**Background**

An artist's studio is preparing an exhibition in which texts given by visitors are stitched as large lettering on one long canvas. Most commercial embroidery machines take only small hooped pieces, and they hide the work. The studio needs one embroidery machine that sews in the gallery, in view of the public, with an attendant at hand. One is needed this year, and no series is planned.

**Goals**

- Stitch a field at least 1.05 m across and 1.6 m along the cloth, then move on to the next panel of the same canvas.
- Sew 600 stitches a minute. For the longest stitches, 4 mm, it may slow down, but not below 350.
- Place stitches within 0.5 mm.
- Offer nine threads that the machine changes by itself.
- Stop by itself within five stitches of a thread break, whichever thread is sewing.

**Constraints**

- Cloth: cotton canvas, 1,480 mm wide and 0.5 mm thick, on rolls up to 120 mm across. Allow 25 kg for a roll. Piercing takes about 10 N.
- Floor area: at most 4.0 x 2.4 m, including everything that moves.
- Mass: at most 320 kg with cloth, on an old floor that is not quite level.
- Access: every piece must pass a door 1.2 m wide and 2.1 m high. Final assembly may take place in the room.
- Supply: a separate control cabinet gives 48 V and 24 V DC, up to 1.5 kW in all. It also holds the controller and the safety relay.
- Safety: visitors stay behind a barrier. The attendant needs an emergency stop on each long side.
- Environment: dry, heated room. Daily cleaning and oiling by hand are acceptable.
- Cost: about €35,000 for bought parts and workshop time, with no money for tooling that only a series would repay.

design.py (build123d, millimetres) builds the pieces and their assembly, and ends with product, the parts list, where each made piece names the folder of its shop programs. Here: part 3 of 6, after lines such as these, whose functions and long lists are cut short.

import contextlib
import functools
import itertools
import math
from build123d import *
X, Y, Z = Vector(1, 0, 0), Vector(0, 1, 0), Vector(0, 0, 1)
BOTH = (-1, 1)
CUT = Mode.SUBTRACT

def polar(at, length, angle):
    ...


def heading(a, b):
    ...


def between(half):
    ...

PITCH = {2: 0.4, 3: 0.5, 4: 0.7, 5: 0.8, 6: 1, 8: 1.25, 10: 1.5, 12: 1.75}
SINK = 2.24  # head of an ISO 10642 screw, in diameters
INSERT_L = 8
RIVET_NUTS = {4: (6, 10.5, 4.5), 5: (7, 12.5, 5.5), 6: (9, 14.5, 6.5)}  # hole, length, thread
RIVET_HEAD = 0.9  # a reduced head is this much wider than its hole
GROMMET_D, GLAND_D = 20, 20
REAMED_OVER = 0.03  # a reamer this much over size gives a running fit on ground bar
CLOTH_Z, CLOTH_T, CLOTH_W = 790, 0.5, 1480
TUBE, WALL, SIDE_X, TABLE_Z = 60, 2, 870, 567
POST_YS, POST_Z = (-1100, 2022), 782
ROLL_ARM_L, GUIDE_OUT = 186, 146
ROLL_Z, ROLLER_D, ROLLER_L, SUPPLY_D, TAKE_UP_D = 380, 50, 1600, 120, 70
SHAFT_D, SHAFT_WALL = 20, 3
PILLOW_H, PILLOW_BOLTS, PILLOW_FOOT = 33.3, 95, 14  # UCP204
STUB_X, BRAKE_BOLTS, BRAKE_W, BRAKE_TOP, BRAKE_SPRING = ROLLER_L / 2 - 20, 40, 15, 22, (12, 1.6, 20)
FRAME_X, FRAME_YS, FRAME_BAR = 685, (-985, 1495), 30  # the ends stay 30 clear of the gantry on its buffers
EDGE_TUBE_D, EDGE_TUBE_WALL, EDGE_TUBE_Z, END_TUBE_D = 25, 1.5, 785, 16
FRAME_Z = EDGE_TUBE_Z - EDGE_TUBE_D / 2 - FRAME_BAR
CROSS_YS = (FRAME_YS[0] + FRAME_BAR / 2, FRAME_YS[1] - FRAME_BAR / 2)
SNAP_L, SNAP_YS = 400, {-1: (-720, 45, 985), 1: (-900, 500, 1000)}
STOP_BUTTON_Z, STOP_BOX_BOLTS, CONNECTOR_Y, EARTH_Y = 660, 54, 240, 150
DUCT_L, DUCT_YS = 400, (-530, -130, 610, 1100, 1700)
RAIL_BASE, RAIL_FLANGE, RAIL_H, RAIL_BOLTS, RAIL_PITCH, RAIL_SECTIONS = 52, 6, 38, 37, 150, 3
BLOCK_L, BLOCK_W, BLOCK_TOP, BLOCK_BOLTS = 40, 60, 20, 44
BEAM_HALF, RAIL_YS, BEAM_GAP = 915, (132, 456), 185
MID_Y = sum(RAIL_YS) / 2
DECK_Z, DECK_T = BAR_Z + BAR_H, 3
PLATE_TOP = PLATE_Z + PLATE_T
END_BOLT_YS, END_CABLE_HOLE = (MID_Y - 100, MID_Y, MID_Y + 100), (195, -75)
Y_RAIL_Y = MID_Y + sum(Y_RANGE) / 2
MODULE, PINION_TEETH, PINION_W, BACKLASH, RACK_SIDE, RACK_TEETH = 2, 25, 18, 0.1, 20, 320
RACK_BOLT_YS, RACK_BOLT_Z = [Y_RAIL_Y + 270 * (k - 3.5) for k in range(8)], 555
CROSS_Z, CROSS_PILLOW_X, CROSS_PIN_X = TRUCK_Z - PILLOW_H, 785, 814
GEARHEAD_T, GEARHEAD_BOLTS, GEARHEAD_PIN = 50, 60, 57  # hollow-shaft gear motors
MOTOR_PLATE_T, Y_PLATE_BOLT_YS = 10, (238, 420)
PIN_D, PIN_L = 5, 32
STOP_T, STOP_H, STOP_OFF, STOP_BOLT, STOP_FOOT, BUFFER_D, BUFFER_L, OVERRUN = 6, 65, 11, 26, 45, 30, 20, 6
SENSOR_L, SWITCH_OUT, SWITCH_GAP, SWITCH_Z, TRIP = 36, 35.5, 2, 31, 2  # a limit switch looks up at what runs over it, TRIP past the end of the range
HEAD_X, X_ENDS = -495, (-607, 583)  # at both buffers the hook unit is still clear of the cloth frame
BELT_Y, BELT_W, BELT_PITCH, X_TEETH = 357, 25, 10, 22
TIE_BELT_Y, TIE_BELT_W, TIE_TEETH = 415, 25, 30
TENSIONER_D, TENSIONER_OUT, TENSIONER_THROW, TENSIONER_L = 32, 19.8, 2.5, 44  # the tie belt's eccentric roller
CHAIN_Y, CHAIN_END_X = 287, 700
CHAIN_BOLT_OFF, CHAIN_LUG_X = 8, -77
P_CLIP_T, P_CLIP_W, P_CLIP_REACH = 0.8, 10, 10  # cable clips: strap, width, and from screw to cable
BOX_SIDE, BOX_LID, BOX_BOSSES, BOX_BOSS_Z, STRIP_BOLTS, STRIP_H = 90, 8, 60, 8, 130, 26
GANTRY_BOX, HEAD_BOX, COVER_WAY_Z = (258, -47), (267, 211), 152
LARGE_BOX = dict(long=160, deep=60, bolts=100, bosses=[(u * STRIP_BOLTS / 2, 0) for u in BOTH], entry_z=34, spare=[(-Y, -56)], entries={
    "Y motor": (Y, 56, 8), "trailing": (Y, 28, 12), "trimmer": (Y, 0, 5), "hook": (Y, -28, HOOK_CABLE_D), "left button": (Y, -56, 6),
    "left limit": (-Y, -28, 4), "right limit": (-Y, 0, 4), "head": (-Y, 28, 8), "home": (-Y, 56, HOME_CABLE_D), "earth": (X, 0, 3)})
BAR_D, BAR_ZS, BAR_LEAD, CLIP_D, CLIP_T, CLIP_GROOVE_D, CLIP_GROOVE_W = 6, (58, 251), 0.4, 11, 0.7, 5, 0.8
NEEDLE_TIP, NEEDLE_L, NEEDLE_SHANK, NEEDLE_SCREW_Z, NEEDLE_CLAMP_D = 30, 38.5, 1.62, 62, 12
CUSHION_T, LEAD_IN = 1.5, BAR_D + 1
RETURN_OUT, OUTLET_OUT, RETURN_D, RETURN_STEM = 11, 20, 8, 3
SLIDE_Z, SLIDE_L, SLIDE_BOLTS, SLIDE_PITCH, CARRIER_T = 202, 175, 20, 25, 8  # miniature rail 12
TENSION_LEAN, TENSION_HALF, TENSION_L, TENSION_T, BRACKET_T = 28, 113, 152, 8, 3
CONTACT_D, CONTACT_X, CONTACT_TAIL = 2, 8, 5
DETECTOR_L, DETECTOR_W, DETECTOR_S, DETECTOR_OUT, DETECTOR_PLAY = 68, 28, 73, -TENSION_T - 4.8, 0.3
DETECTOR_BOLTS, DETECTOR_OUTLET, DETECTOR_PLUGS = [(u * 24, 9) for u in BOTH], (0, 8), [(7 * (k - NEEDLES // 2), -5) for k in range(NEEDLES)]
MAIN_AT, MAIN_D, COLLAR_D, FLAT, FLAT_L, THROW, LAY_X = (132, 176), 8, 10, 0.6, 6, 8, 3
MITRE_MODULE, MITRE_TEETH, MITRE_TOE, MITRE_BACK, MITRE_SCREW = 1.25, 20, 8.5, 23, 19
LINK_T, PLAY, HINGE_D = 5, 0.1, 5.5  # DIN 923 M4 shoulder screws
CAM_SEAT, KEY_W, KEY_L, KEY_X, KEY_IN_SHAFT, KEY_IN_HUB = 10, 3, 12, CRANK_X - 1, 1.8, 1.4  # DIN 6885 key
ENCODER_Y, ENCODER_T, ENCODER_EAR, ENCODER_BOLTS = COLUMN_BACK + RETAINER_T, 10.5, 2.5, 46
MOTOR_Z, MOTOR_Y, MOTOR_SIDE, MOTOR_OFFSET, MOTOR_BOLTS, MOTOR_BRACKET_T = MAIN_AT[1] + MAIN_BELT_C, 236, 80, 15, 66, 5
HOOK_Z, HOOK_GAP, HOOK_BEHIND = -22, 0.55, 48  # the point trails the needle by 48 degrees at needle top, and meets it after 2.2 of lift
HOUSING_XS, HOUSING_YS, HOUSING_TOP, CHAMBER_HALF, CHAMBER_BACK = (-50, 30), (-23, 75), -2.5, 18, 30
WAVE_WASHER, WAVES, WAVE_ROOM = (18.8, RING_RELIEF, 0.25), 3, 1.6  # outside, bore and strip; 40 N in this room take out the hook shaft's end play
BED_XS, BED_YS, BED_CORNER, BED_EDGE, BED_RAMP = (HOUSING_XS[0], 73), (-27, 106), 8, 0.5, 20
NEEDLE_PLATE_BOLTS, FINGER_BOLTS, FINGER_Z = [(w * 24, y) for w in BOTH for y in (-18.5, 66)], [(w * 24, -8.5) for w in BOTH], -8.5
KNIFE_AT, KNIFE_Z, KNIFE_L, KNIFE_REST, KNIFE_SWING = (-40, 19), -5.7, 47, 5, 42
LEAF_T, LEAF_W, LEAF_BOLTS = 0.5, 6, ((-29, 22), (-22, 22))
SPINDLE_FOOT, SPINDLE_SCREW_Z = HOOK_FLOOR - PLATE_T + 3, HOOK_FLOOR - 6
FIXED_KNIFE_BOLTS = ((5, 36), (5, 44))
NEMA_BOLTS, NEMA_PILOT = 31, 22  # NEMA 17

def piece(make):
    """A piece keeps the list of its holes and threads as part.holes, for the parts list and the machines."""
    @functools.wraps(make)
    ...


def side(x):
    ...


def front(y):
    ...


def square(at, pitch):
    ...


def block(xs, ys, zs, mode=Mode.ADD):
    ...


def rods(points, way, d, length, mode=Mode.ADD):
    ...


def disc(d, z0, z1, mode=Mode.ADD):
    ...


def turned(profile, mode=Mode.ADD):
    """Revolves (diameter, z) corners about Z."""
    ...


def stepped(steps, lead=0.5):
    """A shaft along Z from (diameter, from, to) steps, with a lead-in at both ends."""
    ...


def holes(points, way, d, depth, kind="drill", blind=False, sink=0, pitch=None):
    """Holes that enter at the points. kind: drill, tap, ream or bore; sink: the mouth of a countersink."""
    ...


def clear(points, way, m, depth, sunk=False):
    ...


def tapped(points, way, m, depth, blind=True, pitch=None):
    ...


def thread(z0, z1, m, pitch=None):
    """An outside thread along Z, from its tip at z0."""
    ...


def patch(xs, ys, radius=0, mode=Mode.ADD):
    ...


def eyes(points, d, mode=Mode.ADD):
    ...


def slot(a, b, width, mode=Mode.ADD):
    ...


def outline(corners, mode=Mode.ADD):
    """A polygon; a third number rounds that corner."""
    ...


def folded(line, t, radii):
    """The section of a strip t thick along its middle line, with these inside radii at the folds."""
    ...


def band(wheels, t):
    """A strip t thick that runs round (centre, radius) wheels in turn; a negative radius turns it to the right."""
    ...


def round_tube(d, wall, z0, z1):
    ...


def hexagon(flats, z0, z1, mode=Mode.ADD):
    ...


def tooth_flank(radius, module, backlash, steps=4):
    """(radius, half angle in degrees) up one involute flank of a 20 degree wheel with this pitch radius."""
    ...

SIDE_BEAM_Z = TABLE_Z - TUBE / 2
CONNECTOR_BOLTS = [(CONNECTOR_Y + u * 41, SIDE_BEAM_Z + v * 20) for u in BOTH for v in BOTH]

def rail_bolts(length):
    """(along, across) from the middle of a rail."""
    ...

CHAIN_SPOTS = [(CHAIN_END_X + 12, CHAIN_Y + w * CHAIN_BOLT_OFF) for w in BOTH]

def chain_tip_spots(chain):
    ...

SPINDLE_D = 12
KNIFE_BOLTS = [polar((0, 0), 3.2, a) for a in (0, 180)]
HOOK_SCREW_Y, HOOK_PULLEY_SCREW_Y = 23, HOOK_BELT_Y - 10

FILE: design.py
@piece
def make_needle_plate():
    """Covers knives, motor and belt; the cloth rides up its ramps."""
    top = -CLOTH_T
    with BuildPart() as plate:
        with BuildSketch(Plane.XY.offset(HOUSING_TOP)):
            patch(BED_XS, BED_YS, BED_CORNER)
        extrude(amount=BED_EDGE)
        extrude(plate.faces().sort_by(Axis.Z)[-1], top - HOUSING_TOP - BED_EDGE, taper=90 - BED_RAMP)
        holes([(0, 0, top)], -Z, 2, top - HOUSING_TOP)
        clear([(x, y, top) for x, y in NEEDLE_PLATE_BOLTS], -Z, 2, top - HOUSING_TOP, sunk=True)
    return plate.part

@piece
def make_basket_finger():
    """Its nib keeps the hook's basket from turning, and leaves a gap in the notch for the thread's loop."""
    with BuildPart() as finger:
        with BuildSketch(Plane.XY.offset(FINGER_Z)):
            patch(between(29), (-12.5, -4.5), 2)
            patch((-1.5, 0.9), (-8, -1.6), 0.8)
        extrude(amount=2)
        clear([(x, y, FINGER_Z) for x, y in FINGER_BOLTS], Z, 2, 2)
    return finger.part


@piece
def make_knife_spindle():
    with BuildPart() as spindle:
        stepped([(SPINDLE_D, SPINDLE_FOOT, KNIFE_Z)])
        holes([(0, 0, SPINDLE_FOOT)], Z, 5 + REAMED_OVER, 23, "ream", blind=True)
        tapped([(-SPINDLE_D / 2, 0, SPINDLE_SCREW_Z)], X, 3, 4.5, blind=False)
        tapped([(x, y, KNIFE_Z) for x, y in KNIFE_BOLTS], -Z, 2, 5)
    return spindle.part


@piece
def make_moving_knife():
    """Going out, its nose pushes both threads aside; coming back, its barb gathers them and draws them under the fixed knife.
    Its curved tail never leaves the fixed knife, so that the edges can't butt."""
    with BuildPart() as knife:
        with BuildSketch():
            eyes([(0, 0)], 13)
            nose, barb, throat, stem = (KNIFE_L - 6.5, -9, 1), (KNIFE_L + 1, -0.5, 0.2), (KNIFE_L - 4, -3.2, 0.6), KNIFE_L - 5.5
            outline([(0, -4), (KNIFE_L - 13, -4, 3), nose, barb, throat, (stem, 0), (stem - 3, 4), (0, 4)])
            SlotArc(CenterArc((0, 0), stem - 3, 0, KNIFE_SWING + 1, mode=Mode.PRIVATE), 6)
        extrude(amount=1)
        clear([(x, y, 1) for x, y in KNIFE_BOLTS], -Z, 2, 1)
    return knife.part


@piece
def make_knife_spring():
    """Presses the moving knife up against the fixed one with 5 N."""
    t, (x, y) = LEAF_T, LEAF_BOLTS[0]
    with BuildPart() as leaf:
        with BuildSketch(front(y + LEAF_W / 2)):
            folded([(x - 3, FINGER_Z + t / 2), (-18, FINGER_Z + t / 2), (-0.5, KNIFE_Z - t / 2 + 0.03), (3, KNIFE_Z - 1)], t, [4 * t] * 2)
        extrude(amount=LEAF_W)
        clear([(u, v, FINGER_Z + t) for u, v in LEAF_BOLTS], -Z, 2, t)
    return leaf.part


KNIFE_EDGE_Y, KNIFE_BEVEL = 16, 25


@piece
def make_fixed_knife():
    with BuildPart() as knife:
        with BuildSketch(side(-1)):
            outline([(KNIFE_EDGE_Y, 0), (49, 0), (49, 2), (KNIFE_EDGE_Y + 2 / math.tan(math.radians(KNIFE_BEVEL)), 2)])
        extrude(amount=12)
        clear([(x, y, 2) for x, y in FIXED_KNIFE_BOLTS], -Z, 2, 2, sunk=True)
    return knife.part


BOARD_SIDE, BOARD_CORNER, BOARD_T = 70, 3, 1.6


@piece
def make_head_board():
    """Fuses, 5 V regulator, the selector's stepper driver, and plugs for the main motor, both encoders, the home switch and the detector board"""
    with BuildPart() as board:
        with BuildSketch():
            RectangleRounded(BOARD_SIDE, BOARD_SIDE, BOARD_CORNER)
            eyes(square((0, 0), BOX_BOSSES), 3.2, CUT)
        extrude(amount=BOARD_T)
    return board.part


@piece
def make_detector_board():
    """One input for each check spring; it sends the head board a pulse each time that a spring falls back on its pin"""
    with BuildPart() as board:
        with BuildSketch():
            Rectangle(DETECTOR_L, DETECTOR_W)
            eyes([(x, -s) for x, s in DETECTOR_BOLTS], 3.2, CUT)
        extrude(amount=BOARD_T)
    return board.part


# ---------------------------------------------------------------- bought parts
CAP_HEAD = {3: (5.5, 2.5), 4: (7, 3), 5: (8.5, 4), 6: (10, 5), 8: (13, 6)}  # ISO 4762: head, key
PAN_HEAD = {2: (4, 1.6), 3: (5.6, 2.4), 4: (8, 3.1)}  # ISO 7045
HEX_HEAD = {12: (18, 7.5)}  # ISO 4017
FLANGE_HEAD = {10: (22.3, 15, 9.2)}  # DIN 6921: flange, flats, height
NUT = {6: (10, 5.2), 8: (13, 6.8), 10: (16, 8.4), 12: (18, 10.8)}  # ISO 4032
WASHER_T = 1.6


def shank(m, length, top=0):
    lead = 0.6 * PITCH[m]
    turned([(0, -length), (m - 2 * lead, -length), (m, lead - length), (m, top), (0, top)])


def cap_head(m, z=0):
    head, key = CAP_HEAD[m]
    turned([(0, z), (head, z), (head, z + 0.9 * m), (head - 0.2 * m, z + m), (0, z + m)])
    hexagon(key, z + 0.45 * m, z + m, CUT)


@piece
def make_cap_screw(m, length):
    with BuildPart() as screw:
        shank(m, length)
        cap_head(m)
    return screw.part


@piece
def make_washer_screw(m, length):
    """A cap screw with a captive washer."""
    with BuildPart() as screw:
        shank(m, length - WASHER_T)
        disc(2 * m, 0, WASHER_T)
        cap_head(m, WASHER_T)
        thread(WASHER_T - length, min(WASHER_T - length + 24, 0), m)
    return screw.part


@piece
def make_sunk_screw(m, length):
    with BuildPart() as screw:
        shank(m, length)
        turned([(0, 0), (SINK * m, 0), (0, -SINK * m / 2)])
        hexagon(0.62 * m, -0.44 * m, 0, CUT)
    return screw.part


@piece
def make_pan_screw(m, length):
    head, high = PAN_HEAD[m]
    with BuildPart() as screw:
        shank(m, length)
        turned([(0, 0), (head, 0), (head, 0.45 * high), (0.86 * head, 0.8 * high), (0.6 * head, high), (0, high)])
        for spans in ((between(0.25 * head), between(0.06 * head)), (between(0.06 * head), between(0.25 * head))):
            block(*spans, (0.45 * high, high), CUT)
    return screw.part


@piece
def make_set_screw(m, length):
    with BuildPart() as screw:
        shank(m, length)
        hexagon(m / 2, -0.39 * min(length, 1.5 * m), 0, CUT)
    return screw.part


@piece
def make_hex_bolt(m, length):
    with BuildPart() as bolt:
        shank(m, length)
        hexagon(HEX_HEAD[m][0], 0, HEX_HEAD[m][1])
    return bolt.part


@piece
def make_flange_bolt(m, length):
    flange, flats, high = FLANGE_HEAD[m]
    with BuildPart() as bolt:
        shank(m, length)
        turned([(0, 0), (flange, 0), (flange, high / 6), (flats - 1, high / 3), (0, high / 3)])
        hexagon(flats, 0, high)
        thread(-length, min(2 * m + 6 - length, -3), m)
    return bolt.part


@piece
def make_shoulder_screw():
    """DIN 923; its shoulder seats on z = 0."""
    top = 6.1
    with BuildPart() as screw:
        shank(4, LINK_T)
        disc(HINGE_D - 0.05, 0, top)
        disc(8.5, top, top + 2.4)
        block(between(5), between(0.6), (top + 1.2, top + 2.4), CUT)
        thread(-LINK_T, 0, 4)
    return screw.part


@piece
def make_stud():
    """ISO 2342; its tip bears on the needle bar."""
    with BuildPart() as stud:
        shank(4, 16)
        block(between(0.3), between(3), (-1.4, 0), CUT)
        thread(-16, -9.5, 4)
    return stud.part


@piece
def make_follower_stud():
    """Its side plate seats on z = 0."""
    with BuildPart() as stud:
        shank(3, LINK_T)
        stepped([(5, 0, 0.5), (4, 0.5, 4), (5, 4, 4.5)], 0.1)
        hexagon(2, 2.5, 4.5, CUT)
        thread(-LINK_T, 0, 3)
    return stud.part


@piece
def make_follower_roller():
    with BuildPart() as roller:
        stepped([(6, 0.55, 4.5)], 0.2)
        disc(4.04, 0, 4.5, CUT)
        disc(5.1, 3.95, 4.5, CUT)
    return roller.part


@piece
def make_nut(m, high=None):
    flats, usual = NUT[m]
    with BuildPart() as nut:
        hexagon(flats, 0, high or usual)
        disc(m, 0, high or usual, CUT)
    return nut.part


@piece
def make_insert(m):
    with BuildPart() as insert:
        round_tube(m + 1, 0.5, -INSERT_L, 0)
    return insert.part


@piece
def make_rivet_nut(m):
    """Drawn as sold, without the collar that setting folds behind the wall"""
    d, length, threaded = RIVET_NUTS[m]
    with BuildPart() as nut:
        turned([(0, 0), (d + RIVET_HEAD, 0), (d, -RIVET_HEAD / 2), (d, -length), (0, -length)])
        disc(0.8 * d, threaded - length, 0, CUT)
        tapped([(0, 0, -length)], Z, m, threaded, blind=False)
    return nut.part


@piece
def make_dowel(d, length):
    with BuildPart() as pin:
        stepped([(d, 0, length)], d / 10)
    return pin.part


@piece
def make_spring_pin():
    with BuildPart() as pin:
        round_tube(PIN_D, 1, *between(PIN_L / 2))
        block((0, PIN_D), between(0.4), between(PIN_L / 2), CUT)
    return pin.part


@piece
def make_key():
    """Lies in the main shaft as drawn."""
    with BuildPart() as key:
        with BuildSketch(side(CAM_SEAT / 2 - KEY_IN_SHAFT)):
            slot((0, KEY_X - (KEY_L - KEY_W) / 2), (0, KEY_X + (KEY_L - KEY_W) / 2), KEY_W)
        extrude(amount=KEY_W)
    return key.part


@piece
def make_clip():
    with BuildPart() as clip:
        with BuildSketch():
            Circle(CLIP_D / 2)
            eyes([(0, 0)], CLIP_GROOVE_D, CUT)
            patch((0, 6), between(2.1), mode=CUT)
        extrude(amount=CLIP_T)
    return clip.part


@piece
def make_cushion():
    with BuildPart() as ring:
        Torus((BAR_D + CUSHION_T) / 2, CUSHION_T / 2)
    return ring.part


@piece
def make_ring(outside, bore, width):
    with BuildPart() as ring:
        round_tube(outside, (outside - bore) / 2, 0, width)
    return ring.part


@piece
def make_wave_washer():
    """Its troughs stand on z = 0, and its crests are drawn 0.2 into what they press on."""
    outside, bore, t = WAVE_WASHER
    rise = (WAVE_ROOM + 0.2 - t) / 2
    rim = lambda d: Edge.make_spline([Vector(*polar((0, 0), d / 2, a), rise * (1 - math.cos(math.radians(WAVES * a)))) for a in range(0, 360, 10)], periodic=True)
    with BuildPart() as washer:
        add(Solid.extrude(Face.make_surface_from_curves(rim(bore), rim(outside)), Z * t))
    return washer.part


@piece
def make_post_sleeve(outside, m, length):
    with BuildPart() as sleeve:
        stepped([(outside, 0, length)], 0.2)
        tapped([(0, 0, length)], -Z, m, length, blind=False)
    return sleeve.part


@piece
def make_levelling_foot():
    with BuildPart() as foot:
        turned([(0, 0), (50, 0), (50, 4), (24, 14), (0, 14)])
        hexagon(14, 14, 20)
        disc(12, 20, 70)
        thread(70, 20, 12)
    return foot.part


@piece
def make_tube_plug(size):
    with BuildPart() as plug:
        with BuildSketch():
            RectangleRounded(size, size, 4)
        extrude(amount=3)
        with BuildSketch():
            RectangleRounded(size - 4, size - 4, 2)
            Rectangle(size - 7, size - 7, mode=CUT)
        extrude(amount=-12)
    return plug.part


@piece
def make_round_plug(d, wall):
    bore = d - 2 * wall
    with BuildPart() as plug:
        turned([(0, 0), (d, 0), (d, 2), (d - 2, 3), (0, 3)])
        round_tube(bore - 2.4, 1.2, -11, 0)
        for k in range(1, 5):  # ribs, bent to the tube's bore
            round_tube(bore, 1.5, -2.4 * k, 0.9 - 2.4 * k)
    return plug.part


@piece
def make_shaft_support(rail_length):
    """One length of the shaft rail's support, along X."""
    half = [(RAIL_BASE / 2, 0), (RAIL_BASE / 2, RAIL_FLANGE), (13, RAIL_FLANGE), (6, RAIL_H - 8)]
    with BuildPart() as support:
        with BuildSketch(side(0)):
            outline(half + [(-y, z) for y, z in half[::-1]])
            eyes([(0, RAIL_H)], SHAFT_D, CUT)
        extrude(amount=rail_length / RAIL_SECTIONS / 2 - 0.3, both=True)
        clear([(x, y, RAIL_FLANGE) for x, y in rail_bolts(rail_length // RAIL_SECTIONS)], -Z, 6, RAIL_FLANGE)
    return support.part


@piece
def make_rail_shaft(length):
    with BuildPart() as shaft:
        stepped([(SHAFT_D, *between(length / 2))], 1)
    return shaft.part


def block_opening():
    outline([(-12, -17), (12, -17), (6.5, -5), (-6.5, -5)], CUT)


@piece
def make_ball_block():
    """About the shaft, which lies along X."""
    with BuildPart() as housing:
        with BuildSketch(side(0)):
            half = [(BLOCK_W / 2, BLOCK_TOP), (BLOCK_W / 2, 4), (BLOCK_W / 2 - 4, 0), (BLOCK_W / 2 - 4, -16)]
            outline(half + [(-y, z) for y, z in half[::-1]])
            eyes([(0, 0)], 32, CUT)
            block_opening()
        extrude(amount=BLOCK_L / 2, both=True)
        tapped([(0, w * BLOCK_BOLTS / 2, BLOCK_TOP) for w in BOTH], -Z, 5, 12, blind=False)
        with BuildSketch(front(-BLOCK_W / 2)):  # the screw that sets its play
            with Locations((0, 12)):
                Circle(3.4)
                Circle(3, mode=CUT)
                RegularPolygon(1.5, 6, major_radius=False)
        extrude(amount=-2, mode=CUT)
        rods([(-8, 4 - BLOCK_W / 2, -10)], Y, 3, 3, CUT)  # grease hole
    return housing.part


@piece
def make_ball_bush():
    with BuildPart() as bush:
        with BuildSketch(side(0)):
            Circle(16)
            eyes([(0, 0)], SHAFT_D + 0.04, CUT)
            block_opening()
        extrude(amount=BLOCK_L / 2, both=True)
    return bush.part


RACK_PITCH_Z = CLOTH_Z + CROSS_Z - MODULE * PINION_TEETH / 2


@piece
def make_rack():
    """Along Y from the rail's middle, its pitch line on z = 0."""
    pitch, slope = math.pi * MODULE, math.tan(math.radians(20))
    half = RACK_TEETH * pitch / 2
    first = (MID_Y - Y_RAIL_Y + half) % pitch - half + pitch
    gap = [(w * (pitch / 4 + z * slope), z) for w, z in ((-1, MODULE), (-1, -1.25 * MODULE), (1, -1.25 * MODULE), (1, MODULE))]
    with BuildPart() as rack:
        with BuildSketch(side(-RACK_SIDE / 2)):
            outline([(half, MODULE), (half, MODULE - RACK_SIDE), (-half, MODULE - RACK_SIDE), (-half, MODULE)] + [(first + k * pitch + y, z) for k in range(RACK_TEETH - 2) for y, z in gap])
        extrude(amount=RACK_SIDE, dir=X)
        clear([(-RACK_SIDE / 2, y - Y_RAIL_Y, RACK_BOLT_Z - RACK_PITCH_Z) for y in RACK_BOLT_YS], X, 6, RACK_SIDE)
    return rack.part


GRUB_OFF = 13.5


@piece
def make_pillow_block():
    """UCP204 about its shaft, which lies along Z; the foot is toward -Y."""
    with BuildPart() as housing:
        with BuildSketch(front(PILLOW_FOOT - PILLOW_H)):
            RectangleRounded(127, 38, 11)
            for w in BOTH:
                slot((w * PILLOW_BOLTS / 2 - 2.5, 0), (w * PILLOW_BOLTS / 2 + 2.5, 0), 13, CUT)
        extrude(amount=PILLOW_FOOT)
        with BuildSketch():
            Circle(31.7)
            outline([(-35.5, -PILLOW_H), (35.5, -PILLOW_H), (31.7, 0), (-31.7, 0)])
        extrude(amount=10.4, both=True)
        turned([(0, -19), (42, -19), (42, -8.5), (28.3, -7), (28.3, -4.05), (33.1, -4.05), (33.1, 4.05), (28.3, 4.05), (28.3, 7), (42, 8.5), (42, 19), (0, 19)], CUT)
        rods([(*polar((0, 0), 30, 50), 0)], Vector(polar((0, 0), 1, 50)), 5, 8.5)  # grease nipple
    return housing.part


@piece
def make_pillow_ring():
    with BuildPart() as ring:
        round_tube(28.2, 4.1, -12.7, 18.3)
        round_tube(33, 4, -4, 4)  # the balls' track
        tapped([(0, 14.1, GRUB_OFF)], -Y, 6, 4.6, blind=False)
    return ring.part


@piece
def make_gear_motor(motor_length):
    """A servo on a flat gearhead with a hollow shaft along Z; it is bolted down on z = 0."""
    with BuildPart() as motor:
        with BuildSketch():
            patch((-40, 110), between(40), 8)
        extrude(amount=GEARHEAD_T)
        with BuildSketch(Plane.XY.offset(GEARHEAD_T)):
            patch((40, 100), between(30), 6)
        extrude(amount=motor_length)
        block((100, 108), between(14), (GEARHEAD_T + motor_length - 36, GEARHEAD_T + motor_length - 6))  # plug
        turned([(0, 0), (32.1, 0), (32.1, 3), (35.1, 3), (35.1, GEARHEAD_T - 3), (32.1, GEARHEAD_T - 3), (32.1, GEARHEAD_T), (0, GEARHEAD_T)], CUT)
        clear([(x, y, 0) for x, y in square((0, 0), GEARHEAD_BOLTS)], Z, 6, GEARHEAD_T)
    return motor.part


@piece
def make_hollow_shaft():
    with BuildPart() as shaft:
        stepped([(PIN_L, 0.5, 3.05), (35, 3.05, GEARHEAD_T - 3.05), (PIN_L, GEARHEAD_T - 3.05, GEARHEAD_PIN + 7)])
        disc(SHAFT_D, 0, GEARHEAD_PIN + 7, CUT)
        holes([(PIN_L / 2, 0, GEARHEAD_PIN)], -X, PIN_D, PIN_L)
    return shaft.part


def rotor_room(d):
    """A motor's shaft runs in a short bore behind its face, z = 0."""
    turned([(0, 4), (d + 0.06, 4), (d + 0.06, -8), (d + 4.1, -8), (d + 4.1, -12.1), (0, -12.1)], CUT)


@piece
def make_motor_shaft(d, length, flat, flat_from):
    """The flat faces +X."""
    with BuildPart() as shaft:
        stepped([(d + 4, -12.05, -8.05), (d, -8.05, length)], 0.4)
        block((d / 2 - flat, d), between(d), (flat_from, length), CUT)
    return shaft.part


@piece
def make_main_motor():
    """About its output shaft, which points along +Z; Y is up."""
    with BuildPart() as motor:
        with BuildSketch():
            patch(between(MOTOR_SIDE / 2), (MOTOR_OFFSET - MOTOR_SIDE / 2, MOTOR_OFFSET + MOTOR_SIDE / 2), 5)
        extrude(amount=-41)
        rods([(0, MOTOR_OFFSET, -41)], -Z, 78, 73)
        fillet(motor.edges().group_by(Axis.Z)[0], 4)
        disc(34, 0, 3)
        block((8, 30), (MOTOR_OFFSET + 30, MOTOR_OFFSET + 46), (-40, -22))  # plug
        rotor_room(MAIN_D)
        tapped([(x, y, 0) for x, y in square((0, MOTOR_OFFSET), MOTOR_BOLTS)], -Z, 5, 14, blind=False)
    return motor.part


@piece
def make_hook_motor():
    with BuildPart() as motor:
        with BuildSketch():
            RectangleRounded(40, 40, 2)
        extrude(amount=-96)
        disc(30, 0, 2.5)
        block((20, 26), between(8), (-70, -50))  # plug
        rotor_room(MAIN_D)
        tapped([(*polar((0, 0), 23, a), 0) for a in (45, 225)], -Z, 4, 7, blind=False)
    return motor.part


STEPPER_L = 56


@piece
def make_stepper():
    """NEMA 17 with an encoder on its back."""
    with BuildPart() as motor:
        with BuildSketch() as flange:
            Rectangle(42.3, 42.3)
            chamfer(flange.vertices(), 4.5)
        extrude(amount=-STEPPER_L)
        disc(NEMA_PILOT, 0, 2)
        rotor_room(5)
        tapped([(x, y, 0) for x, y in square((0, 0), NEMA_BOLTS)], -Z, 3, 4.5, blind=False)
    return motor.part


SELECTOR_GEAR_L = 42


@piece
def make_geared_stepper():
    """A planetary gearhead with the flange of a NEMA 17, and the stepper behind it."""
    with BuildPart() as motor:
        with BuildSketch():
            RectangleRounded(42, 42, 3)
        extrude(amount=-SELECTOR_GEAR_L)
        with BuildSketch(Plane.XY.offset(-SELECTOR_GEAR_L)) as flange:
            Rectangle(42.3, 42.3)
            chamfer(flange.vertices(), 4.5)
        extrude(amount=-STEPPER_L)
        disc(NEMA_PILOT, 0, 2)
        rotor_room(MAIN_D)
        tapped([(x, y, 0) for x, y in square((0, 0), NEMA_BOLTS)], -Z, 3, 4.5, blind=False)
    return motor.part


@piece
def make_encoder():
    """On z = 0, with its ears along X and its plug toward +Y."""
    with BuildPart() as encoder:
        with BuildSketch():
            SlotCenterToCenter(ENCODER_BOLTS, 7)
        extrude(amount=ENCODER_EAR)
        disc(30, 0, ENCODER_T)
        block(between(6), (0, 19), (3, ENCODER_T))
        turned([(0, 0), (12.06, 0), (12.06, 4), (16.1, 4), (16.1, 6.1), (12.06, 6.1), (12.06, ENCODER_T), (0, ENCODER_T)], CUT)
        clear([(w * ENCODER_BOLTS / 2, 0, 0) for w in BOTH], Z, 3, ENCODER_EAR)
    return encoder.part


@piece
def make_encoder_hub():
    with BuildPart() as hub:
        stepped([(12, 0.5, 4.05), (16, 4.05, 6.05), (12, 6.05, ENCODER_T)], 0.3)
        disc(MAIN_D - 0.05, 0, ENCODER_T, CUT)
    return hub.part


# Toothed belts: pitch, back and land from the pitch line, a tooth's depth and its half widths at root and tip
T10, HTD5, HTD3 = (BELT_PITCH, 1, 1, 2.5, 2.65, 1.74), (5, 1.15, 0.57, 2.05, 1.5, 0.8), (3, 0.85, 0.38, 1.15, 0.9, 0.5)


@piece
def make_belt(form, teeth, centres, width, roller=None):
    """Round two like pulleys, one at the origin and one on X; a roller, as (centre, radius), presses on the back of the run at -Y."""
    pitch, back, land, deep, root, tip = form
    radius = teeth * pitch / math.tau
    wheels = [((0, 0), -radius), ((centres, 0), -radius), *([(roller[0], roller[1] + back)] if roller else [])]
    pairs = list(zip(wheels, wheels[1:] + wheels[:1]))
    ways = [heading(a, b) - math.degrees(math.asin((s - r) / math.dist(a, b))) for (a, r), (b, s) in pairs]
    legs = []  # (length, wheel at the start, wheel at the end, heading, turn) of each run and wrap
    for (first, second), way, onward in zip(pairs, ways, ways[1:] + ways[:1]):
        turn = (onward - way) % 360 - 360 * (second[1] < 0)
        legs += [(math.sqrt(math.dist(first[0], second[0]) ** 2 - (second[1] - first[1]) ** 2), first, second, way, 0), (math.radians(turn) * second[1], second, second, way, turn)]

    def on_leg(leg, share, h):
        _, *ends, way, turn = leg
        a, b = (Vector(polar(centre, r - h, way + share * turn - 90)) for centre, r in ends)
        return a + (b - a) * share

    def on_belt(s, h):
        for leg in legs:
            if s <= leg[0]:
                return on_leg(leg, s / leg[0], h)
            s -= leg[0]

    length = sum(leg[0] for leg in legs)
    count = round(length / pitch)
    tooth = ((-root, -land), (-tip, -land - deep), (tip, -land - deep), (root, -land))
    smooth = Wire([Edge.make_three_point_arc(*(on_leg(leg, share, back) for share in (0, 0.5, 1))) if leg[-1] else Edge.make_line(on_leg(leg, 0, back), on_leg(leg, 1, back)) for leg in legs])
    toothed = Wire.make_polygon([on_belt((k * length / count + u) % length, h) for k in range(count) for u, h in tooth])
    with BuildPart() as belt:
        extrude(Pos(0, 0, -width / 2) * Face(smooth, [toothed]), width, Z)
    return belt.part


def make_tie_belt():
    return make_belt(HTD5, TIE_TEETH, BEAM_GAP, TIE_BELT_W, ((BEAM_GAP / 2 + TENSIONER_THROW, -TENSIONER_OUT), TENSIONER_D / 2))


@piece
def make_tensioner():
    """About its roller's axis, on z = 0. A spanner turns it about its bolt, which passes toward -X."""
    with BuildPart() as sleeve:
        stepped([(20, 0, 14.9), (17, 14.9, TENSIONER_L - 0.9), (20, TENSIONER_L - 0.9, TENSIONER_L)], 0.3)
        hexagon(22, 0, 8)
        holes([(-TENSIONER_THROW, 0, 0)], Z, 8.4, TENSIONER_L)
    return sleeve.part


@piece
def make_pulley(form, teeth, width, bore, hub, fixing, end):
    """Its teeth lie about z = 0 and its hub above; a pin or a set screw stands along X at z = fixing."""
    pitch, _, land, deep, root, tip = form
    radius = teeth * pitch / math.tau
    face, rim = width / 2 + 0.7, radius - land - 0.04
    groove = ((-root - 0.05, rim), (-tip - 0.05, rim - deep - 0.1), (tip + 0.05, rim - deep - 0.1), (root + 0.05, rim))  # low backlash
    with BuildPart() as pulley:
        with BuildSketch():
            outline([polar((0, 0), r, 90 + math.degrees((k * pitch + u) / radius)) for k in range(teeth) for u, r in groove])
        extrude(amount=face, both=True)
        for w in BOTH:
            disc(2 * round(radius + 2), *sorted((w * face, w * (face + 1))))
        disc(hub, face, end - 1)
        disc(min(bore + 3, hub), face, end)
        disc(bore, -face - 1, end, CUT)
        if hub == PIN_L:
            holes([(hub / 2, 0, fixing)], -X, PIN_D, hub)
        else:
            tapped([(hub / 2, 0, fixing)], -X, 4, (hub - bore) / 2 + 0.6, blind=False)
    return pulley.part


@piece
def make_mitre_gear():
    """The apex of its cones is the origin; a tooth and the set screw stand on +X."""
    pitch = MITRE_MODULE * MITRE_TEETH / 2
    cone, toe = pitch * math.sqrt(2), 0.72
    flank = tooth_flank(cone, MITRE_MODULE, 0.12, 3)
    flank = [(flank[0][0] - 0.5, flank[0][1]), *flank]
    back_cone = Plane((0, 0, 2 * pitch), x_dir=(1, 0, -1), z_dir=(1, 0, 1))
    heel = [back_cone.from_local_coords(polar((0, 0), r, a)) for r, a in [(r, -a) for r, a in flank] + flank[::-1]]
    root = back_cone.from_local_coords((cone - 1.25 * MITRE_MODULE, 0))
    with BuildPart() as gear:
        turned([(0, MITRE_TOE), (13, MITRE_TOE), (2 * toe * root.X, toe * root.Z), (2 * root.X, root.Z), (20, 15), (20, MITRE_BACK - 0.5), (11, MITRE_BACK - 0.5), (11, MITRE_BACK), (0, MITRE_BACK)])
        tooth = Solid.make_loft([Wire.make_polygon([p * share for p in heel]) for share in (toe + 0.01, 0.99)], ruled=True)
        with PolarLocations(0, MITRE_TEETH):
            add(tooth)
        disc(MAIN_D, 0, MITRE_BACK, CUT)
        tapped([(10, 0, MITRE_SCREW)], -X, 4, 6.6, blind=False)
    return gear.part


def chain_links(links, inside, h, first_bar=0):
    """Pin holes and crossbars at each (place, heading) of a chain whose side plates stand inside apart."""
    bar = h / 12
    with BuildSketch(front(0)) as pins:
        eyes([at for at, _ in links], h / 6)
    with BuildSketch(front(0)) as bars:
        with Locations(*[Location(polar(at, (h - bar) / 2 - 0.3, turn + a), turn) for at, turn in links[first_bar:] for a in (90, 270)]):
            Rectangle(h / 3, bar)
    extrude(pins.sketch, amount=inside, both=True, mode=CUT)
    extrude(bars.sketch, amount=inside / 2, both=True)


@piece
def make_chain_run(chain):
    """The links of a cable chain that lie on the deck, z = 0, from the fixed end to the loop."""
    w, h, start = chain["w"], chain["h"], HEAD_X + chain["loop_x"]
    inside = w - h / 6
    with BuildPart() as run:
        for u in BOTH:
            block((start, CHAIN_END_X + 20), (u * inside / 2, u * w / 2), (0, h))
        block((CHAIN_END_X, CHAIN_END_X + 20), between(w / 2), (0, 3))
        chain_links([((x, h / 2), 0) for x in range(CHAIN_END_X - 14, start + 6, -chain["pitch"])], inside, h)
        clear([(x, y - CHAIN_Y, 0) for x, y in CHAIN_SPOTS], Z, 4, 3)
    return run.part


@piece
def make_chain_loop(chain):
    """The links that turn up to the carriage, drawn as outer plates that pass along the run"""
    w, h, pitch, bend, loop_x, tip_x, lug_t, lug_half = chain.values()
    centre, inside, seat_z = (loop_x, h / 2 + bend), w + 0.6, PLATE_TOP - DECK_Z
    high, half = centre[1] + bend, inside / 2 + h / 12
    links = [(polar(centre, bend, a), a + 90) for a in (250, 210, 165, 125)] + [((x, high), 0) for x in range(loop_x + 4, tip_x - 12, pitch)]
    with BuildPart() as loop:
        with BuildSketch(front(0)):
            band([((loop_x + 12, centre[1]), -bend), (centre, -bend), ((tip_x, centre[1]), -bend)], h - 0.4)
        extrude(amount=half, both=True)
        block((loop_x - bend - h, tip_x), between(inside / 2), (0, high + h), CUT)
        chain_links(links, inside, h, first_bar=2)
        block((min(tip_x - 3, CHAIN_LUG_X - 7), CHAIN_LUG_X + 7), between(max(half, lug_half + 5)), (seat_z, seat_z + lug_t))  # end bracket
        clear([(x, y - CHAIN_Y, seat_z) for x, y in chain_tip_spots(chain)], Z, 4, lug_t)
    return loop.part


@piece
def make_buffer():
    with BuildPart() as buffer:
        disc(BUFFER_D, 0, BUFFER_L)
        shank(8, 20)
        thread(-20, 0, 8)
    return buffer.part


@piece
def make_sensor():
    """M8 x 1; it looks along +Z from z = 0."""
    with BuildPart() as sensor:
        stepped([(6, -SENSOR_L, -30), (8, -30, 0)])
        thread(0, -30, 8, 1)
    return sensor.part


@piece
def make_contact_pin():
    """Its collar seats on z = 0."""
    with BuildPart() as pin:
        stepped([(1.5, -CONTACT_TAIL, -1), (3.5, -1, 0), (CONTACT_D, 0, TENSION_T + 0.5)], 0.2)
    return pin.part


BOX_WALL = 2.5


def entry_at(box, wall, along):
    return wall * (box["long"] if wall.X else BOX_SIDE) / 2 + Z.cross(wall) * along + Z * box["entry_z"]


@piece
def make_junction_box(box):
    """Its back lies on z = 0. Each entry is a membrane in a ring, pierced by its cable."""
    high = box["deep"] - BOX_LID
    with BuildPart() as case:
        with BuildSketch():
            RectangleRounded(box["long"], BOX_SIDE, 9)
        extrude(amount=high)
        with BuildSketch(Plane.XY.offset(BOX_WALL)):
            RectangleRounded(box["long"] - 2 * BOX_WALL, BOX_SIDE - 2 * BOX_WALL, 9 - BOX_WALL)
        extrude(amount=high, mode=CUT)
        rods([(x, y, 0) for x, y in box["bosses"]], Z, 8, BOX_BOSS_Z)
        tapped([(x, y, BOX_BOSS_Z) for x, y in box["bosses"]], -Z, 3, 7, blind=False)
        clear([(x, 0, 0) for x in between(box["bolts"] / 2)], Z, 4, BOX_WALL)
        for wall, along, *pierced in (*box["entries"].values(), *box["spare"]):
            mouth = entry_at(box, wall, along)
            rods([mouth], wall, 24, 1)
            rods([mouth + wall], -wall, 20, 2, CUT)
            for d in pierced:
                holes([mouth], -wall, d + 0.4, BOX_WALL)
        if box is LARGE_BOX:  # over the end plate's cable way
            holes([(END_CABLE_HOLE[0] - GANTRY_BOX[0], GANTRY_BOX[1] - END_CABLE_HOLE[1], 0)], Z, 20, BOX_WALL)
    return case.part


@piece
def make_box_lid(box):
    with BuildPart() as lid:
        with BuildSketch():
            RectangleRounded(box["long"], BOX_SIDE, 9)
        extrude(amount=BOX_LID)
        fillet(lid.edges().group_by(Axis.Z)[-1], 5)
        with BuildSketch():
            RectangleRounded(box["long"] - 2 * BOX_WALL, BOX_SIDE - 2 * BOX_WALL, 9 - BOX_WALL)
        extrude(amount=BOX_LID - 3, mode=CUT)
    return lid.part


@piece
def make_terminal_strip():
    """Two tiers, one above the other"""
    with BuildPart() as strip:
        block(between(STRIP_BOLTS / 2 + 5), between(8), (0, 6))
        for k in range(20):
            block((6 * (k - 9.5) - 2.5, 6 * (k - 9.5) + 2.5), between(8), (6, STRIP_H))
        clear([(x, 0, 0) for x in between(STRIP_BOLTS / 2)], Z, 3, 6)
    return strip.part


@piece
def make_cable_tie():
    """Round two turns of a cable of 6 that lie side by side along X."""
    with BuildPart() as tie:
        with BuildSketch():
            SlotCenterToCenter(6, 7.9)
            SlotCenterToCenter(6, 5.9, mode=CUT)
        extrude(amount=1.25, both=True)
        block((6.5, 10), between(2.5), between(2.3))
    return tie.part


@piece
def make_cable_clip(d):
    """A P-clip on z = 0, with its screw on the Z axis and its cable along Y."""
    loop = [(P_CLIP_REACH, P_CLIP_T + d / 2)]
    with BuildPart() as clip:
        with BuildSketch(front(P_CLIP_W / 2)):
            patch((-P_CLIP_W / 2, P_CLIP_REACH), (0, 2 * P_CLIP_T))
            eyes(loop, d + 2 * P_CLIP_T)
            eyes(loop, d, CUT)
        extrude(amount=P_CLIP_W)
        clear([(0, 0, 0)], Z, 4, 2 * P_CLIP_T)
    return clip.part


@piece
def make_connector():
    """A surface housing with a pin insert, on z = 0."""
    with BuildPart() as housing:
        with BuildSketch():
            RectangleRounded(93, 52, 4)
        extrude(amount=5)
        with BuildSketch():
            RectangleRounded(73, 44, 5)
        extrude(amount=52)
        block(between(29), between(17), (40, 52), CUT)
        rods([(w * 20, 8 * (k - 1.5), 40) for k in range(4) for w in BOTH], Z, 2.5, 9)
        rods([(5 * (j - 2.5), 7 * (k - 1.5), 40) for j in range(6) for k in range(4)], Z, 1.6, 9)
        clear([(y - CONNECTOR_Y, z - SIDE_BEAM_Z, 0) for y, z in CONNECTOR_BOLTS], Z, 5, 5)
    return housing.part


LUG_T, LUG_L, LUG_D = 1.7, 15.75, 4.8


@piece
def make_earth_lug():
    """Its wire leaves along X."""
    with BuildPart() as lug:
        with BuildSketch():
            slot((0, 0), (4.5, 0), 8.5)
            eyes([(0, 0)], 5.3, CUT)
        extrude(amount=LUG_T)
        rods([(LUG_L, 0, LUG_D / 2)], -X, LUG_D, 8.5)
    return lug.part


@piece
def make_grommet(t):
    """Its panel lies under z = 0."""
    with BuildPart() as grommet:
        rods([(0, 0, 0), (0, 0, -t - 2)], Z, 25, 2)
        fillet(grommet.edges(), 0.8)
        disc(GROMMET_D, -t, 0)
        disc(15, -t - 2, 2, CUT)
        fillet(grommet.edges().filter_by(GeomType.CIRCLE).filter_by(lambda edge: abs(edge.radius - 7.5) < 0.01), 0.4)
    return grommet.part


GLAND_FLATS, GLAND_HEX, GLAND_NECK, GLAND_SEAL, GLAND_BORE, GLAND_H, GLAND_TIP, GLAND_PANEL = 25, 6.5, 21.2, 17.2, 13, 27, -8, 2


def gland_hexagon(flats, z0, z1):
    corners, lead = 1.156 * flats, math.copysign(0.05 * flats, z1 - z0)
    turned([(0, z0), (corners, z0), (corners, z1 - lead), (corners - 2 * abs(lead), z1), (0, z1)])
    hexagon(flats, z0, z1, Mode.INTERSECT)


@piece
def make_gland_body():
    """Its sealing ring seats on z = 0."""
    top = 0.66 * GLAND_H
    with BuildPart() as body:
        gland_hexagon(GLAND_FLATS, 1, GLAND_HEX)
        turned([(0, GLAND_TIP), (GLAND_D - 1.4, GLAND_TIP), (GLAND_D, GLAND_TIP + 0.7), (GLAND_D, 1.5), (GLAND_NECK, 1.5), (GLAND_NECK, top), (0, top)])
        disc(GLAND_BORE + 0.8, GLAND_TIP, top, CUT)
        disc(GLAND_SEAL, GLAND_HEX, top, CUT)
        thread(GLAND_TIP, 1, GLAND_D, 1.5)
    return body.part


@piece
def make_gland_seal():
    tip = 0.93 * GLAND_H
    with BuildPart() as seal:
        turned([(GLAND_BORE, GLAND_HEX), (GLAND_SEAL - 0.1, GLAND_HEX), (GLAND_SEAL - 0.1, 0.7 * GLAND_H), (GLAND_BORE + 1.2, tip), (GLAND_BORE, tip)])
        turned([(GLAND_D + 0.2, 0), (GLAND_FLATS, 0), (GLAND_FLATS, 1), (GLAND_D + 0.2, 1)])
    return seal.part

@piece
def make_gland_dome():
    low, mouth, waist = GLAND_HEX + 1, GLAND_BORE + 1.4, 0.48 * GLAND_FLATS
    with BuildPart() as dome:
        gland_hexagon(GLAND_FLATS, low, 0.64 * GLAND_H)
        with BuildSketch(Plane.XZ):
            with BuildLine():
                arc = RadiusArc((waist, 0.7 * GLAND_H), (mouth / 2 + 0.5, GLAND_H), -0.42 * GLAND_FLATS)
                Polyline(arc @ 1, (0, GLAND_H), (0, low), (waist, low), arc @ 0)
            make_face()
        revolve(axis=Axis.Z)
        turned([(0, low), (GLAND_NECK + 0.1, low), (GLAND_NECK + 0.1, 0.67 * GLAND_H), (GLAND_SEAL, 0.7 * GLAND_H + 0.1), (mouth, 0.93 * GLAND_H), (mouth, GLAND_H), (0, GLAND_H)], CUT)
    return dome.part


@piece
def make_gland_nut():
    with BuildPart() as nut:
        gland_hexagon(26, -GLAND_PANEL, GLAND_TIP)
        tapped([(0, 0, -GLAND_PANEL)], -Z, GLAND_D, -GLAND_PANEL - GLAND_TIP, blind=False, pitch=1.5)
        disc(GLAND_D + 0.1, GLAND_TIP, 0, CUT)
    return nut.part


@piece
def make_duct():
    """With its lid, along Y; its back lies on x = 0."""
    with BuildPart() as duct:
        with BuildSketch(front(0)):
            patch((0, 25), between(20))
            patch((1, 24), between(19), mode=CUT)
        extrude(amount=DUCT_L / 2, both=True)
    return duct.part


@piece
def make_stop_box():
    with BuildPart() as box:
        with BuildSketch():
            RectangleRounded(68, 68, 5)
        extrude(amount=53)
        clear([(0, w * STOP_BOX_BOLTS / 2, 0) for w in BOTH], Z, 4, 4)
        holes([(0, w * STOP_BOX_BOLTS / 2, 53) for w in BOTH], -Z, 9, 49)
    return box.part


@piece
def make_stop_button():
    with BuildPart() as button:
        turned([(0, 53), (29.5, 53), (29.5, 64), (22, 64), (22, 73), (40, 76), (40, 86), (28, 92), (0, 92)])
    return button.part


@piece
def make_slide_rail():
    """Miniature rail 12 along X, on z = 0."""
    with BuildPart() as rail:
        block(between(SLIDE_L / 2), between(6), (0, 8))
        for w in BOTH:
            block(between(SLIDE_L / 2), (5 * w, 6 * w), (4.5, 6.5), CUT)
        spots = [(SLIDE_PITCH * (k - 3), 0, 8) for k in range(7)]
        holes(spots, -Z, 3.5, 8)
        holes(spots, -Z, 6, 4.5)
    return rail.part


@piece
def make_slide_block():
    with BuildPart() as carriage:
        block(between(22.7), between(13.5), (3, 13))
        block(between(22.7), between(6.03), (3, 8.03), CUT)
        for w in BOTH:
            block(between(22.7), (5.03 * w, 6.03 * w), (4.53, 6.47))
        tapped([(x, y, 13) for x, y in square((0, 0), SLIDE_BOLTS)], -Z, 3, 3.5, blind=False)
    return carriage.part


@piece
def make_needle():
    """DBxK5, size 80; its point is z = 0."""
    with BuildPart() as needle:
        turned([(0, 0), (0.8, 4), (0.8, 19), (NEEDLE_SHANK, 22), (NEEDLE_SHANK, NEEDLE_L), (0, NEEDLE_L)])
        block(between(0.15), between(1), (4, 5.2), CUT)  # eye
    return needle.part


@piece
def make_eyelet():
    with BuildPart() as eyelet:
        turned([(2.6, -2.2), (5, -2.2), (5, 0), (7, 0), (7, 0.5), (6, 0.9), (3.4, 0.9), (2.6, 0.3)])
    return eyelet.part


@piece
def make_return_ring():
    """It stands on z = 0, its bore along X."""
    with BuildPart() as ring:
        with Locations(side(0) * Pos(0, RETURN_D / 2)):
            Torus(RETURN_D / 2 - 1.1, 1.1)
        disc(RETURN_STEM, -3, 1.2)
        disc(RETURN_STEM + 1.5, 0, 0.8)
    return ring.part


@piece
def make_tension_disc(d, bore, t, dish):
    """Its flat lies on z = 0, against its twin's."""
    flat = 0.76 * d
    with BuildPart() as plate:
        turned([(bore, 0), (flat, 0), (d, dish), (d, dish + t), (flat, t), (bore, t)])
    return plate.part


@piece
def make_hook():
    """Along Z, which is y from the needle; the set screw stands on +X, which is up."""
    with BuildPart() as hook:
        turned([(25.1, HOOK_GAP), (32, HOOK_GAP), (32, 13), (28, 15), (16, 15), (16, 28), (MAIN_D, 28), (MAIN_D, 17), (0, 17), (0, 12.1),
                (25.1, 12.1), (25.1, 6.05), (27.1, 6.05), (27.1, 3.95), (25.1, 3.95)])
        with BuildSketch(Plane.XY.offset(HOOK_GAP)):  # the gap ahead of the point
            outline([polar((0, 0), r, a - HOOK_BEHIND) for r, a in ((14, 0), (12, -25), (5, 60), (12, 110), (22, 110), (22, 45), (17, -25))])
        extrude(amount=8, mode=CUT)
        tapped([(8, 0, HOOK_SCREW_Y)], -X, 4, 4.6, blind=False)
    return hook.part


def needle_notch():
    block((4.5, 13), between(1.5), (-1.5, 1), CUT)


@piece
def make_basket():
    """Its rib runs in the hook, and the finger lies in the notch of its flange."""
    with BuildPart() as basket:
        turned([(23.1, -3), (31, -3), (31, -1.5), (25, -1.5), (25, 4), (27, 4), (27, 6), (25, 6), (25, 12), (0, 12), (0, -1), (4, -1), (4, 11), (23.1, 11)])
        block((12.8, 16), between(1.55), (-3, -1.5), CUT)
        needle_notch()
    return basket.part


@piece
def make_bobbin_case():
    with BuildPart() as case:
        turned([(0, -2.5), (23, -2.5), (23, 11), (21.6, 11), (21.6, 1.2), (5.9, 1.2), (5.9, 11), (4.05, 11), (4.05, -1), (0, -1)])
        needle_notch()
        block(between(2.5), (-10, 7), (-3.5, -2.5))  # latch
    return case.part


@piece
def make_bobbin():
    with BuildPart() as bobbin:
        turned([(6, 1.5), (21, 1.5), (21, 2.1), (19, 2.1), (19, 9.9), (21, 9.9), (21, 10.5), (6, 10.5)])
    return bobbin.part


HOLDER_CONE = ((32, 0), (21, 39))


@piece
def make_cone_holder():
    with BuildPart() as holder:
        turned([(5.2, 0), *HOLDER_CONE, (5.2, HOLDER_CONE[1][1])])
        for turn in (0, 90):
            with Locations((0, 0, 15)):
                Box(40, 2, 30, rotation=(0, 0, turn + 20), mode=CUT)
    return holder.part


@piece
def make_thread_cone():
    with BuildPart() as cone:
        turned([*HOLDER_CONE, (21, 103), (28, 103), (29, 99), (38, 97), (54, 86), (60, 5), (64, 3), (64, 0)])
    return cone.part


SNAP_ARC = (157, -63)  # 0.8 of catch on each side


def wrap(radius, t, first, last):
    """An arc over an edge tube, in a section whose first axis points outward."""
    with Locations((FRAME_X, EDGE_TUBE_Z)):
        Circle(radius + t)
        Circle(radius, mode=CUT)
    outline([(FRAME_X, EDGE_TUBE_Z), *(polar((FRAME_X, EDGE_TUBE_Z), 3 * radius, a) for a in (first, (first + last) / 2 + 180, last))], CUT)


@piece
def make_snap_clamp():
    """On the right edge tube, about y = 0."""
    with BuildPart() as clamp:
        with BuildSketch(front(0)):
            wrap(EDGE_TUBE_D / 2 + CLOTH_T, 2.5, *SNAP_ARC)
            patch((FRAME_X, FRAME_X + FRAME_BAR), (FRAME_Z, FRAME_Z + FRAME_BAR + 0.3), mode=CUT)  # the lip's bevel
        extrude(amount=SNAP_L / 2, both=True)
    return clamp.part


ROLL_YS = [y + w * (TUBE / 2 + PILLOW_H) for y, w in zip(POST_YS, BOTH)]
GUIDE_YS = [y + w * GUIDE_OUT for y, w in zip(POST_YS, BOTH)]
FRONT_GUIDE_Z, REAR_GUIDE_Z = POST_Z - TUBE - PILLOW_H, POST_Z + PILLOW_H  # the front roller hangs under its arms, so that taut cloth stays below the feet
BRAKE_X = SIDE_X + TUBE / 2 + MOTOR_PLATE_T / 2
BRAKE_SEATS = [Vector(BRAKE_X, ROLL_YS[1] + y, ROLL_Z + BRAKE_TOP) for y in between(BRAKE_BOLTS / 2)]
STITCHES = [(620, -330), (628, -322), (636, -330), (644, -322)]


@piece
def make_cloth():
    """From the take-up roll over both guide rollers to the supply roll; between the end bars its edges lie over the tubes, and behind them it hangs slack."""
    t, level, flat = CLOTH_T, CLOTH_Z - CLOTH_T / 2, FRAME_X - EDGE_TUBE_D / 2
    over = lambda y, z, d: ((y, z), -(d + t) / 2)
    way = [over(ROLL_YS[0], ROLL_Z, TAKE_UP_D), over(GUIDE_YS[0], FRONT_GUIDE_Z, ROLLER_D), ((CROSS_YS[0], level - 12), -12),
           ((CROSS_YS[1], level - 12), -12), ((1800, 990), 300), over(GUIDE_YS[1], REAR_GUIDE_Z, SHAFT_D), over(ROLL_YS[1], ROLL_Z, SUPPLY_D)]
    with BuildPart() as cloth:
        with BuildSketch(side(0)):
            band(way, t)
        extrude(amount=CLOTH_W / 2, both=True)
        for w in BOTH:
            block((w * (flat + 0.9), w * CLOTH_W), FRAME_YS, (FRAME_Z, CLOTH_Z - t / 2 + 1), CUT)
            block((w * (FRAME_X - FRAME_BAR), w * CLOTH_W), (FRAME_YS[0] - 5, CROSS_YS[0]), (FRAME_Z, CLOTH_Z), CUT)
            block((w * (FRAME_X - FRAME_BAR), w * CLOTH_W), (CROSS_YS[1], FRAME_YS[1] + 5), (FRAME_Z, CLOTH_Z), CUT)
        with BuildSketch(front(CROSS_YS[1])):
            wrap(EDGE_TUBE_D / 2, t, 160, SNAP_ARC[1])
            mirror(about=Plane.YZ)
        extrude(amount=CROSS_YS[1] - CROSS_YS[0])
        rods([(HEAD_X + x, y, CLOTH_Z) for x, y in [(0, 0), *STITCHES]], -Z, 1, t, CUT)  # needle holes
    return cloth.part


# ---------------------------------------------------------------- putting it together
GANTRY, HEAD = Pos(0, 0, CLOTH_Z), Pos(HEAD_X, 0, CLOTH_Z)
HERE = [(0, 0, 0)]
PLACES, BODIES, JOINS, STEPS = {}, {"table": []}, [], [[]]
BENCH = dict(body="table", frame=Location())


def at(point, z=Z, x=None):
    return Plane(point, x_dir=x, z_dir=z).location


def in_yz(angle):
    return Vector(0, *polar((0, 0), 1, angle))


def in_xz(angle):
    x, z = polar((0, 0), 1, angle)
    return Vector(x, 0, z)


def lay(name, places, body=None):
    """Notes where copies of a piece lie and what they move with, and gives their names."""
    copies = []
    for place in places:
        PLACES.setdefault(name, []).append(BENCH["frame"] * (place if isinstance(place, Location) else Pos(place)))
        copies.append(f"{name}-{len(PLACES[name])}")
    BODIES.setdefault(body or BENCH["body"], []).extend(copies)
    return copies


def step(copies, *moves, **words):
    """The copies come in against these moves, which lead from their place outward."""
    if len(moves) == 1:
        words.update({"from": moves[0].normalized(), "travel": moves[0].length})
    elif moves:
        words.update(path=moves)
    STEPS[-1].append({"put": list(copies), **words})


def put(name, places, *moves, body=None, **words):
    copies = lay(name, places, body)
    step(copies, *moves, **words)
    return copies


@contextlib.contextmanager
def group(name, *moves, **words):
    """What is put inside is built aside first."""
    STEPS.append([])
    yield
    STEPS[0].append({"group": name, "steps": STEPS.pop()})
    step([f"@{name}"], *moves, **words)


def join(kind, these, those):
    count = max(len(these), len(those))
    JOINS.extend([these[k * len(these) // count], those[k * len(those) // count], kind] for k in range(count))


def screw_size(name):
    return tuple(int(n) for n in name.rpartition(" M")[2].split()[0].split("x"))


def screws(name, seats, way, body=None):
    return put(name, [at(p, -way) for p in seats], way * -(screw_size(name)[1] + 2), body=body)


def set_screws(name, tips, way, body=None, reach=0):
    length = screw_size(name)[1]
    return put(name, [at(Vector(p) - way * length, -way) for p in tips], way * -(length + 4 + reach), body=body)


def inserts(m, mouths, out, printed):
    join("press", put(f"Insert M{m}", [at(p, out) for p in mouths], out * (INSERT_L + 2)), printed)


def rivet_nuts(m, mouths, out, wall):
    join("crimp", put(f"Rivet nut M{m}", [at(p, out) for p in mouths], out * (RIVET_NUTS[m][1] + 2)), wall)


def earth_lug(seat_at, out, wire_way, screw_name):
    put("Earth lug", [at(seat_at, out, wire_way)], out * 8)
    screws(screw_name, [Vector(seat_at) + out * LUG_T], -out)


def cable_clips(name, places, out):
    put(name, places, out * 10)
    screws("Pan screw M4x8", [place.position + out * 2 * P_CLIP_T for place in places], -out)


def cross_pin(centre, way, hub, body):
    join("press", put("Spring pin", [at(centre, way)], way * (PIN_L + 2), body=body), hub)


def bearing(name, place, way, shaft, housing, body):
    """Pressed onto its shaft, and into a housing if one is named."""
    inner, outer = lay(f"{name} inner ring", [place], body), lay(f"{name} outer ring", [place])
    step(inner + outer, way)
    for ring, seat_of in ((inner, shaft), (outer, housing)):
        if seat_of:
            join("press", ring, seat_of)
    return inner + outer


def unit(parts, *moves):
    """The parts of one bought unit, as (name, places, body), go in together."""
    copies = [lay(*part) for part in parts]
    step(sum(copies, []), *moves)
    return copies


def pillow_blocks(x, y, z, up, body):
    """A pair on one shaft; gives the seats of their bolts."""
    for u in BOTH:
        place = at((u * x, y, z), X * -u, up.cross(X * -u))
        unit([("Pillow block", [place]), ("Pillow block ring", [place], body)], X * u * 140)
    set_screws("Set screw M6x5 with thread lock", [Vector(u * (x - GRUB_OFF), y, z) + up * SHAFT_D / 2 for u in BOTH], -up, body)
    return [Vector(u * x, y, z) + up * (PILLOW_FOOT - PILLOW_H) + up.cross(X) * w * PILLOW_BOLTS / 2 for u in BOTH for w in BOTH]


def through_bolts(seats, way):
    screws("Flange bolt M10x90", seats, way)
    put("Nut M10", [at(p + way * (PILLOW_FOOT + TUBE), way) for p in seats], way * 20)


def gear_motor(name, face, way, long_way, pin_way, slide, body):
    _, output = unit([(name, [at(face, way, long_way)]), (f"{name} output", [at(face, way, pin_way)], body)], slide)
    cross_pin(Vector(face) + way * GEARHEAD_PIN, pin_way, output, body)
    return [at(face, way, long_way) * Pos(u, v, GEARHEAD_T) for u, v in square((0, 0), GEARHEAD_BOLTS)]


def motor_screws(seats, way):
    screws("Cap screw M6x60", [seat.position for seat in seats], way)


def stops(places):
    """Brackets with a buffer."""
    for place in places:
        on = lambda *point: (place * Pos(point)).position
        inward = on(0, 0, 0) - on(1, 0, 0)
        put("Stop bracket", [place], Z * 1, inward * -60, Z * 100)
        screws("Cap screw M6x20", [on(STOP_BOLT, w * STOP_OFF, STOP_T) for w in BOTH], -Z)
        put("Buffer", [at(on(0, 0, STOP_H), inward)], inward * 22)
        put("Nut M8", [at(on(STOP_T, 0, STOP_H), -inward)], inward * -16)


def limit_switches(faces, seats, along, screw_name):
    """Each on its bracket, under the nearest of a rail's bolts; these leave the list of seats."""
    for face in faces:
        seat_at = min(seats, key=lambda p: (p - face).length)
        seats.remove(seat_at)
        flange = Vector(face.X, face.Y, seat_at.Z + SWITCH_Z)
        with group(f"limit switch {len(PLACES.get('Limit switch', []))}", Z * 5, Z.cross(along) * 12, Z * 60):
            put("Switch bracket", [at(seat_at, Z, along)])
            put("Limit switch", [face], Z * 20)
            put("Thin nut M8", [at(flange + Z * 2, Z, along)], Z * 20)
            put("Thin nut M8", [at(flange, -Z, along)], -Z * 20)
        screws(screw_name, [seat_at + Z * 2], -Z)


def junction_box(name, box, place, way, screw_name):
    on = lambda spots, z: [(place * Pos(u, v, z)).position for u, v in spots]
    put(name, [place], way * 20)
    screws(screw_name, on([(u, 0) for u in between(box["bolts"] / 2)], BOX_WALL), -way)
    return on


def stop_button(place, out):
    unit([("Stop box", [place]), ("Stop button", [place])], out * 20)
    put("Pan screw M4x16", [place * Pos(0, v, 4) for v in between(STOP_BOX_BOLTS / 2)], out * 68)


def sleeves(name, tube, zs):
    """Welded into the last copy of a tube."""
    place = PLACES[tube][-1]
    inward = (place * Pos(0, -1, 0)).position - place.position
    join("weld", put(name, [at((place * Pos(0, TUBE / 2, z)).position, inward) for z in zs], -inward * TUBE), [f"{tube}-{len(PLACES[tube])}"])
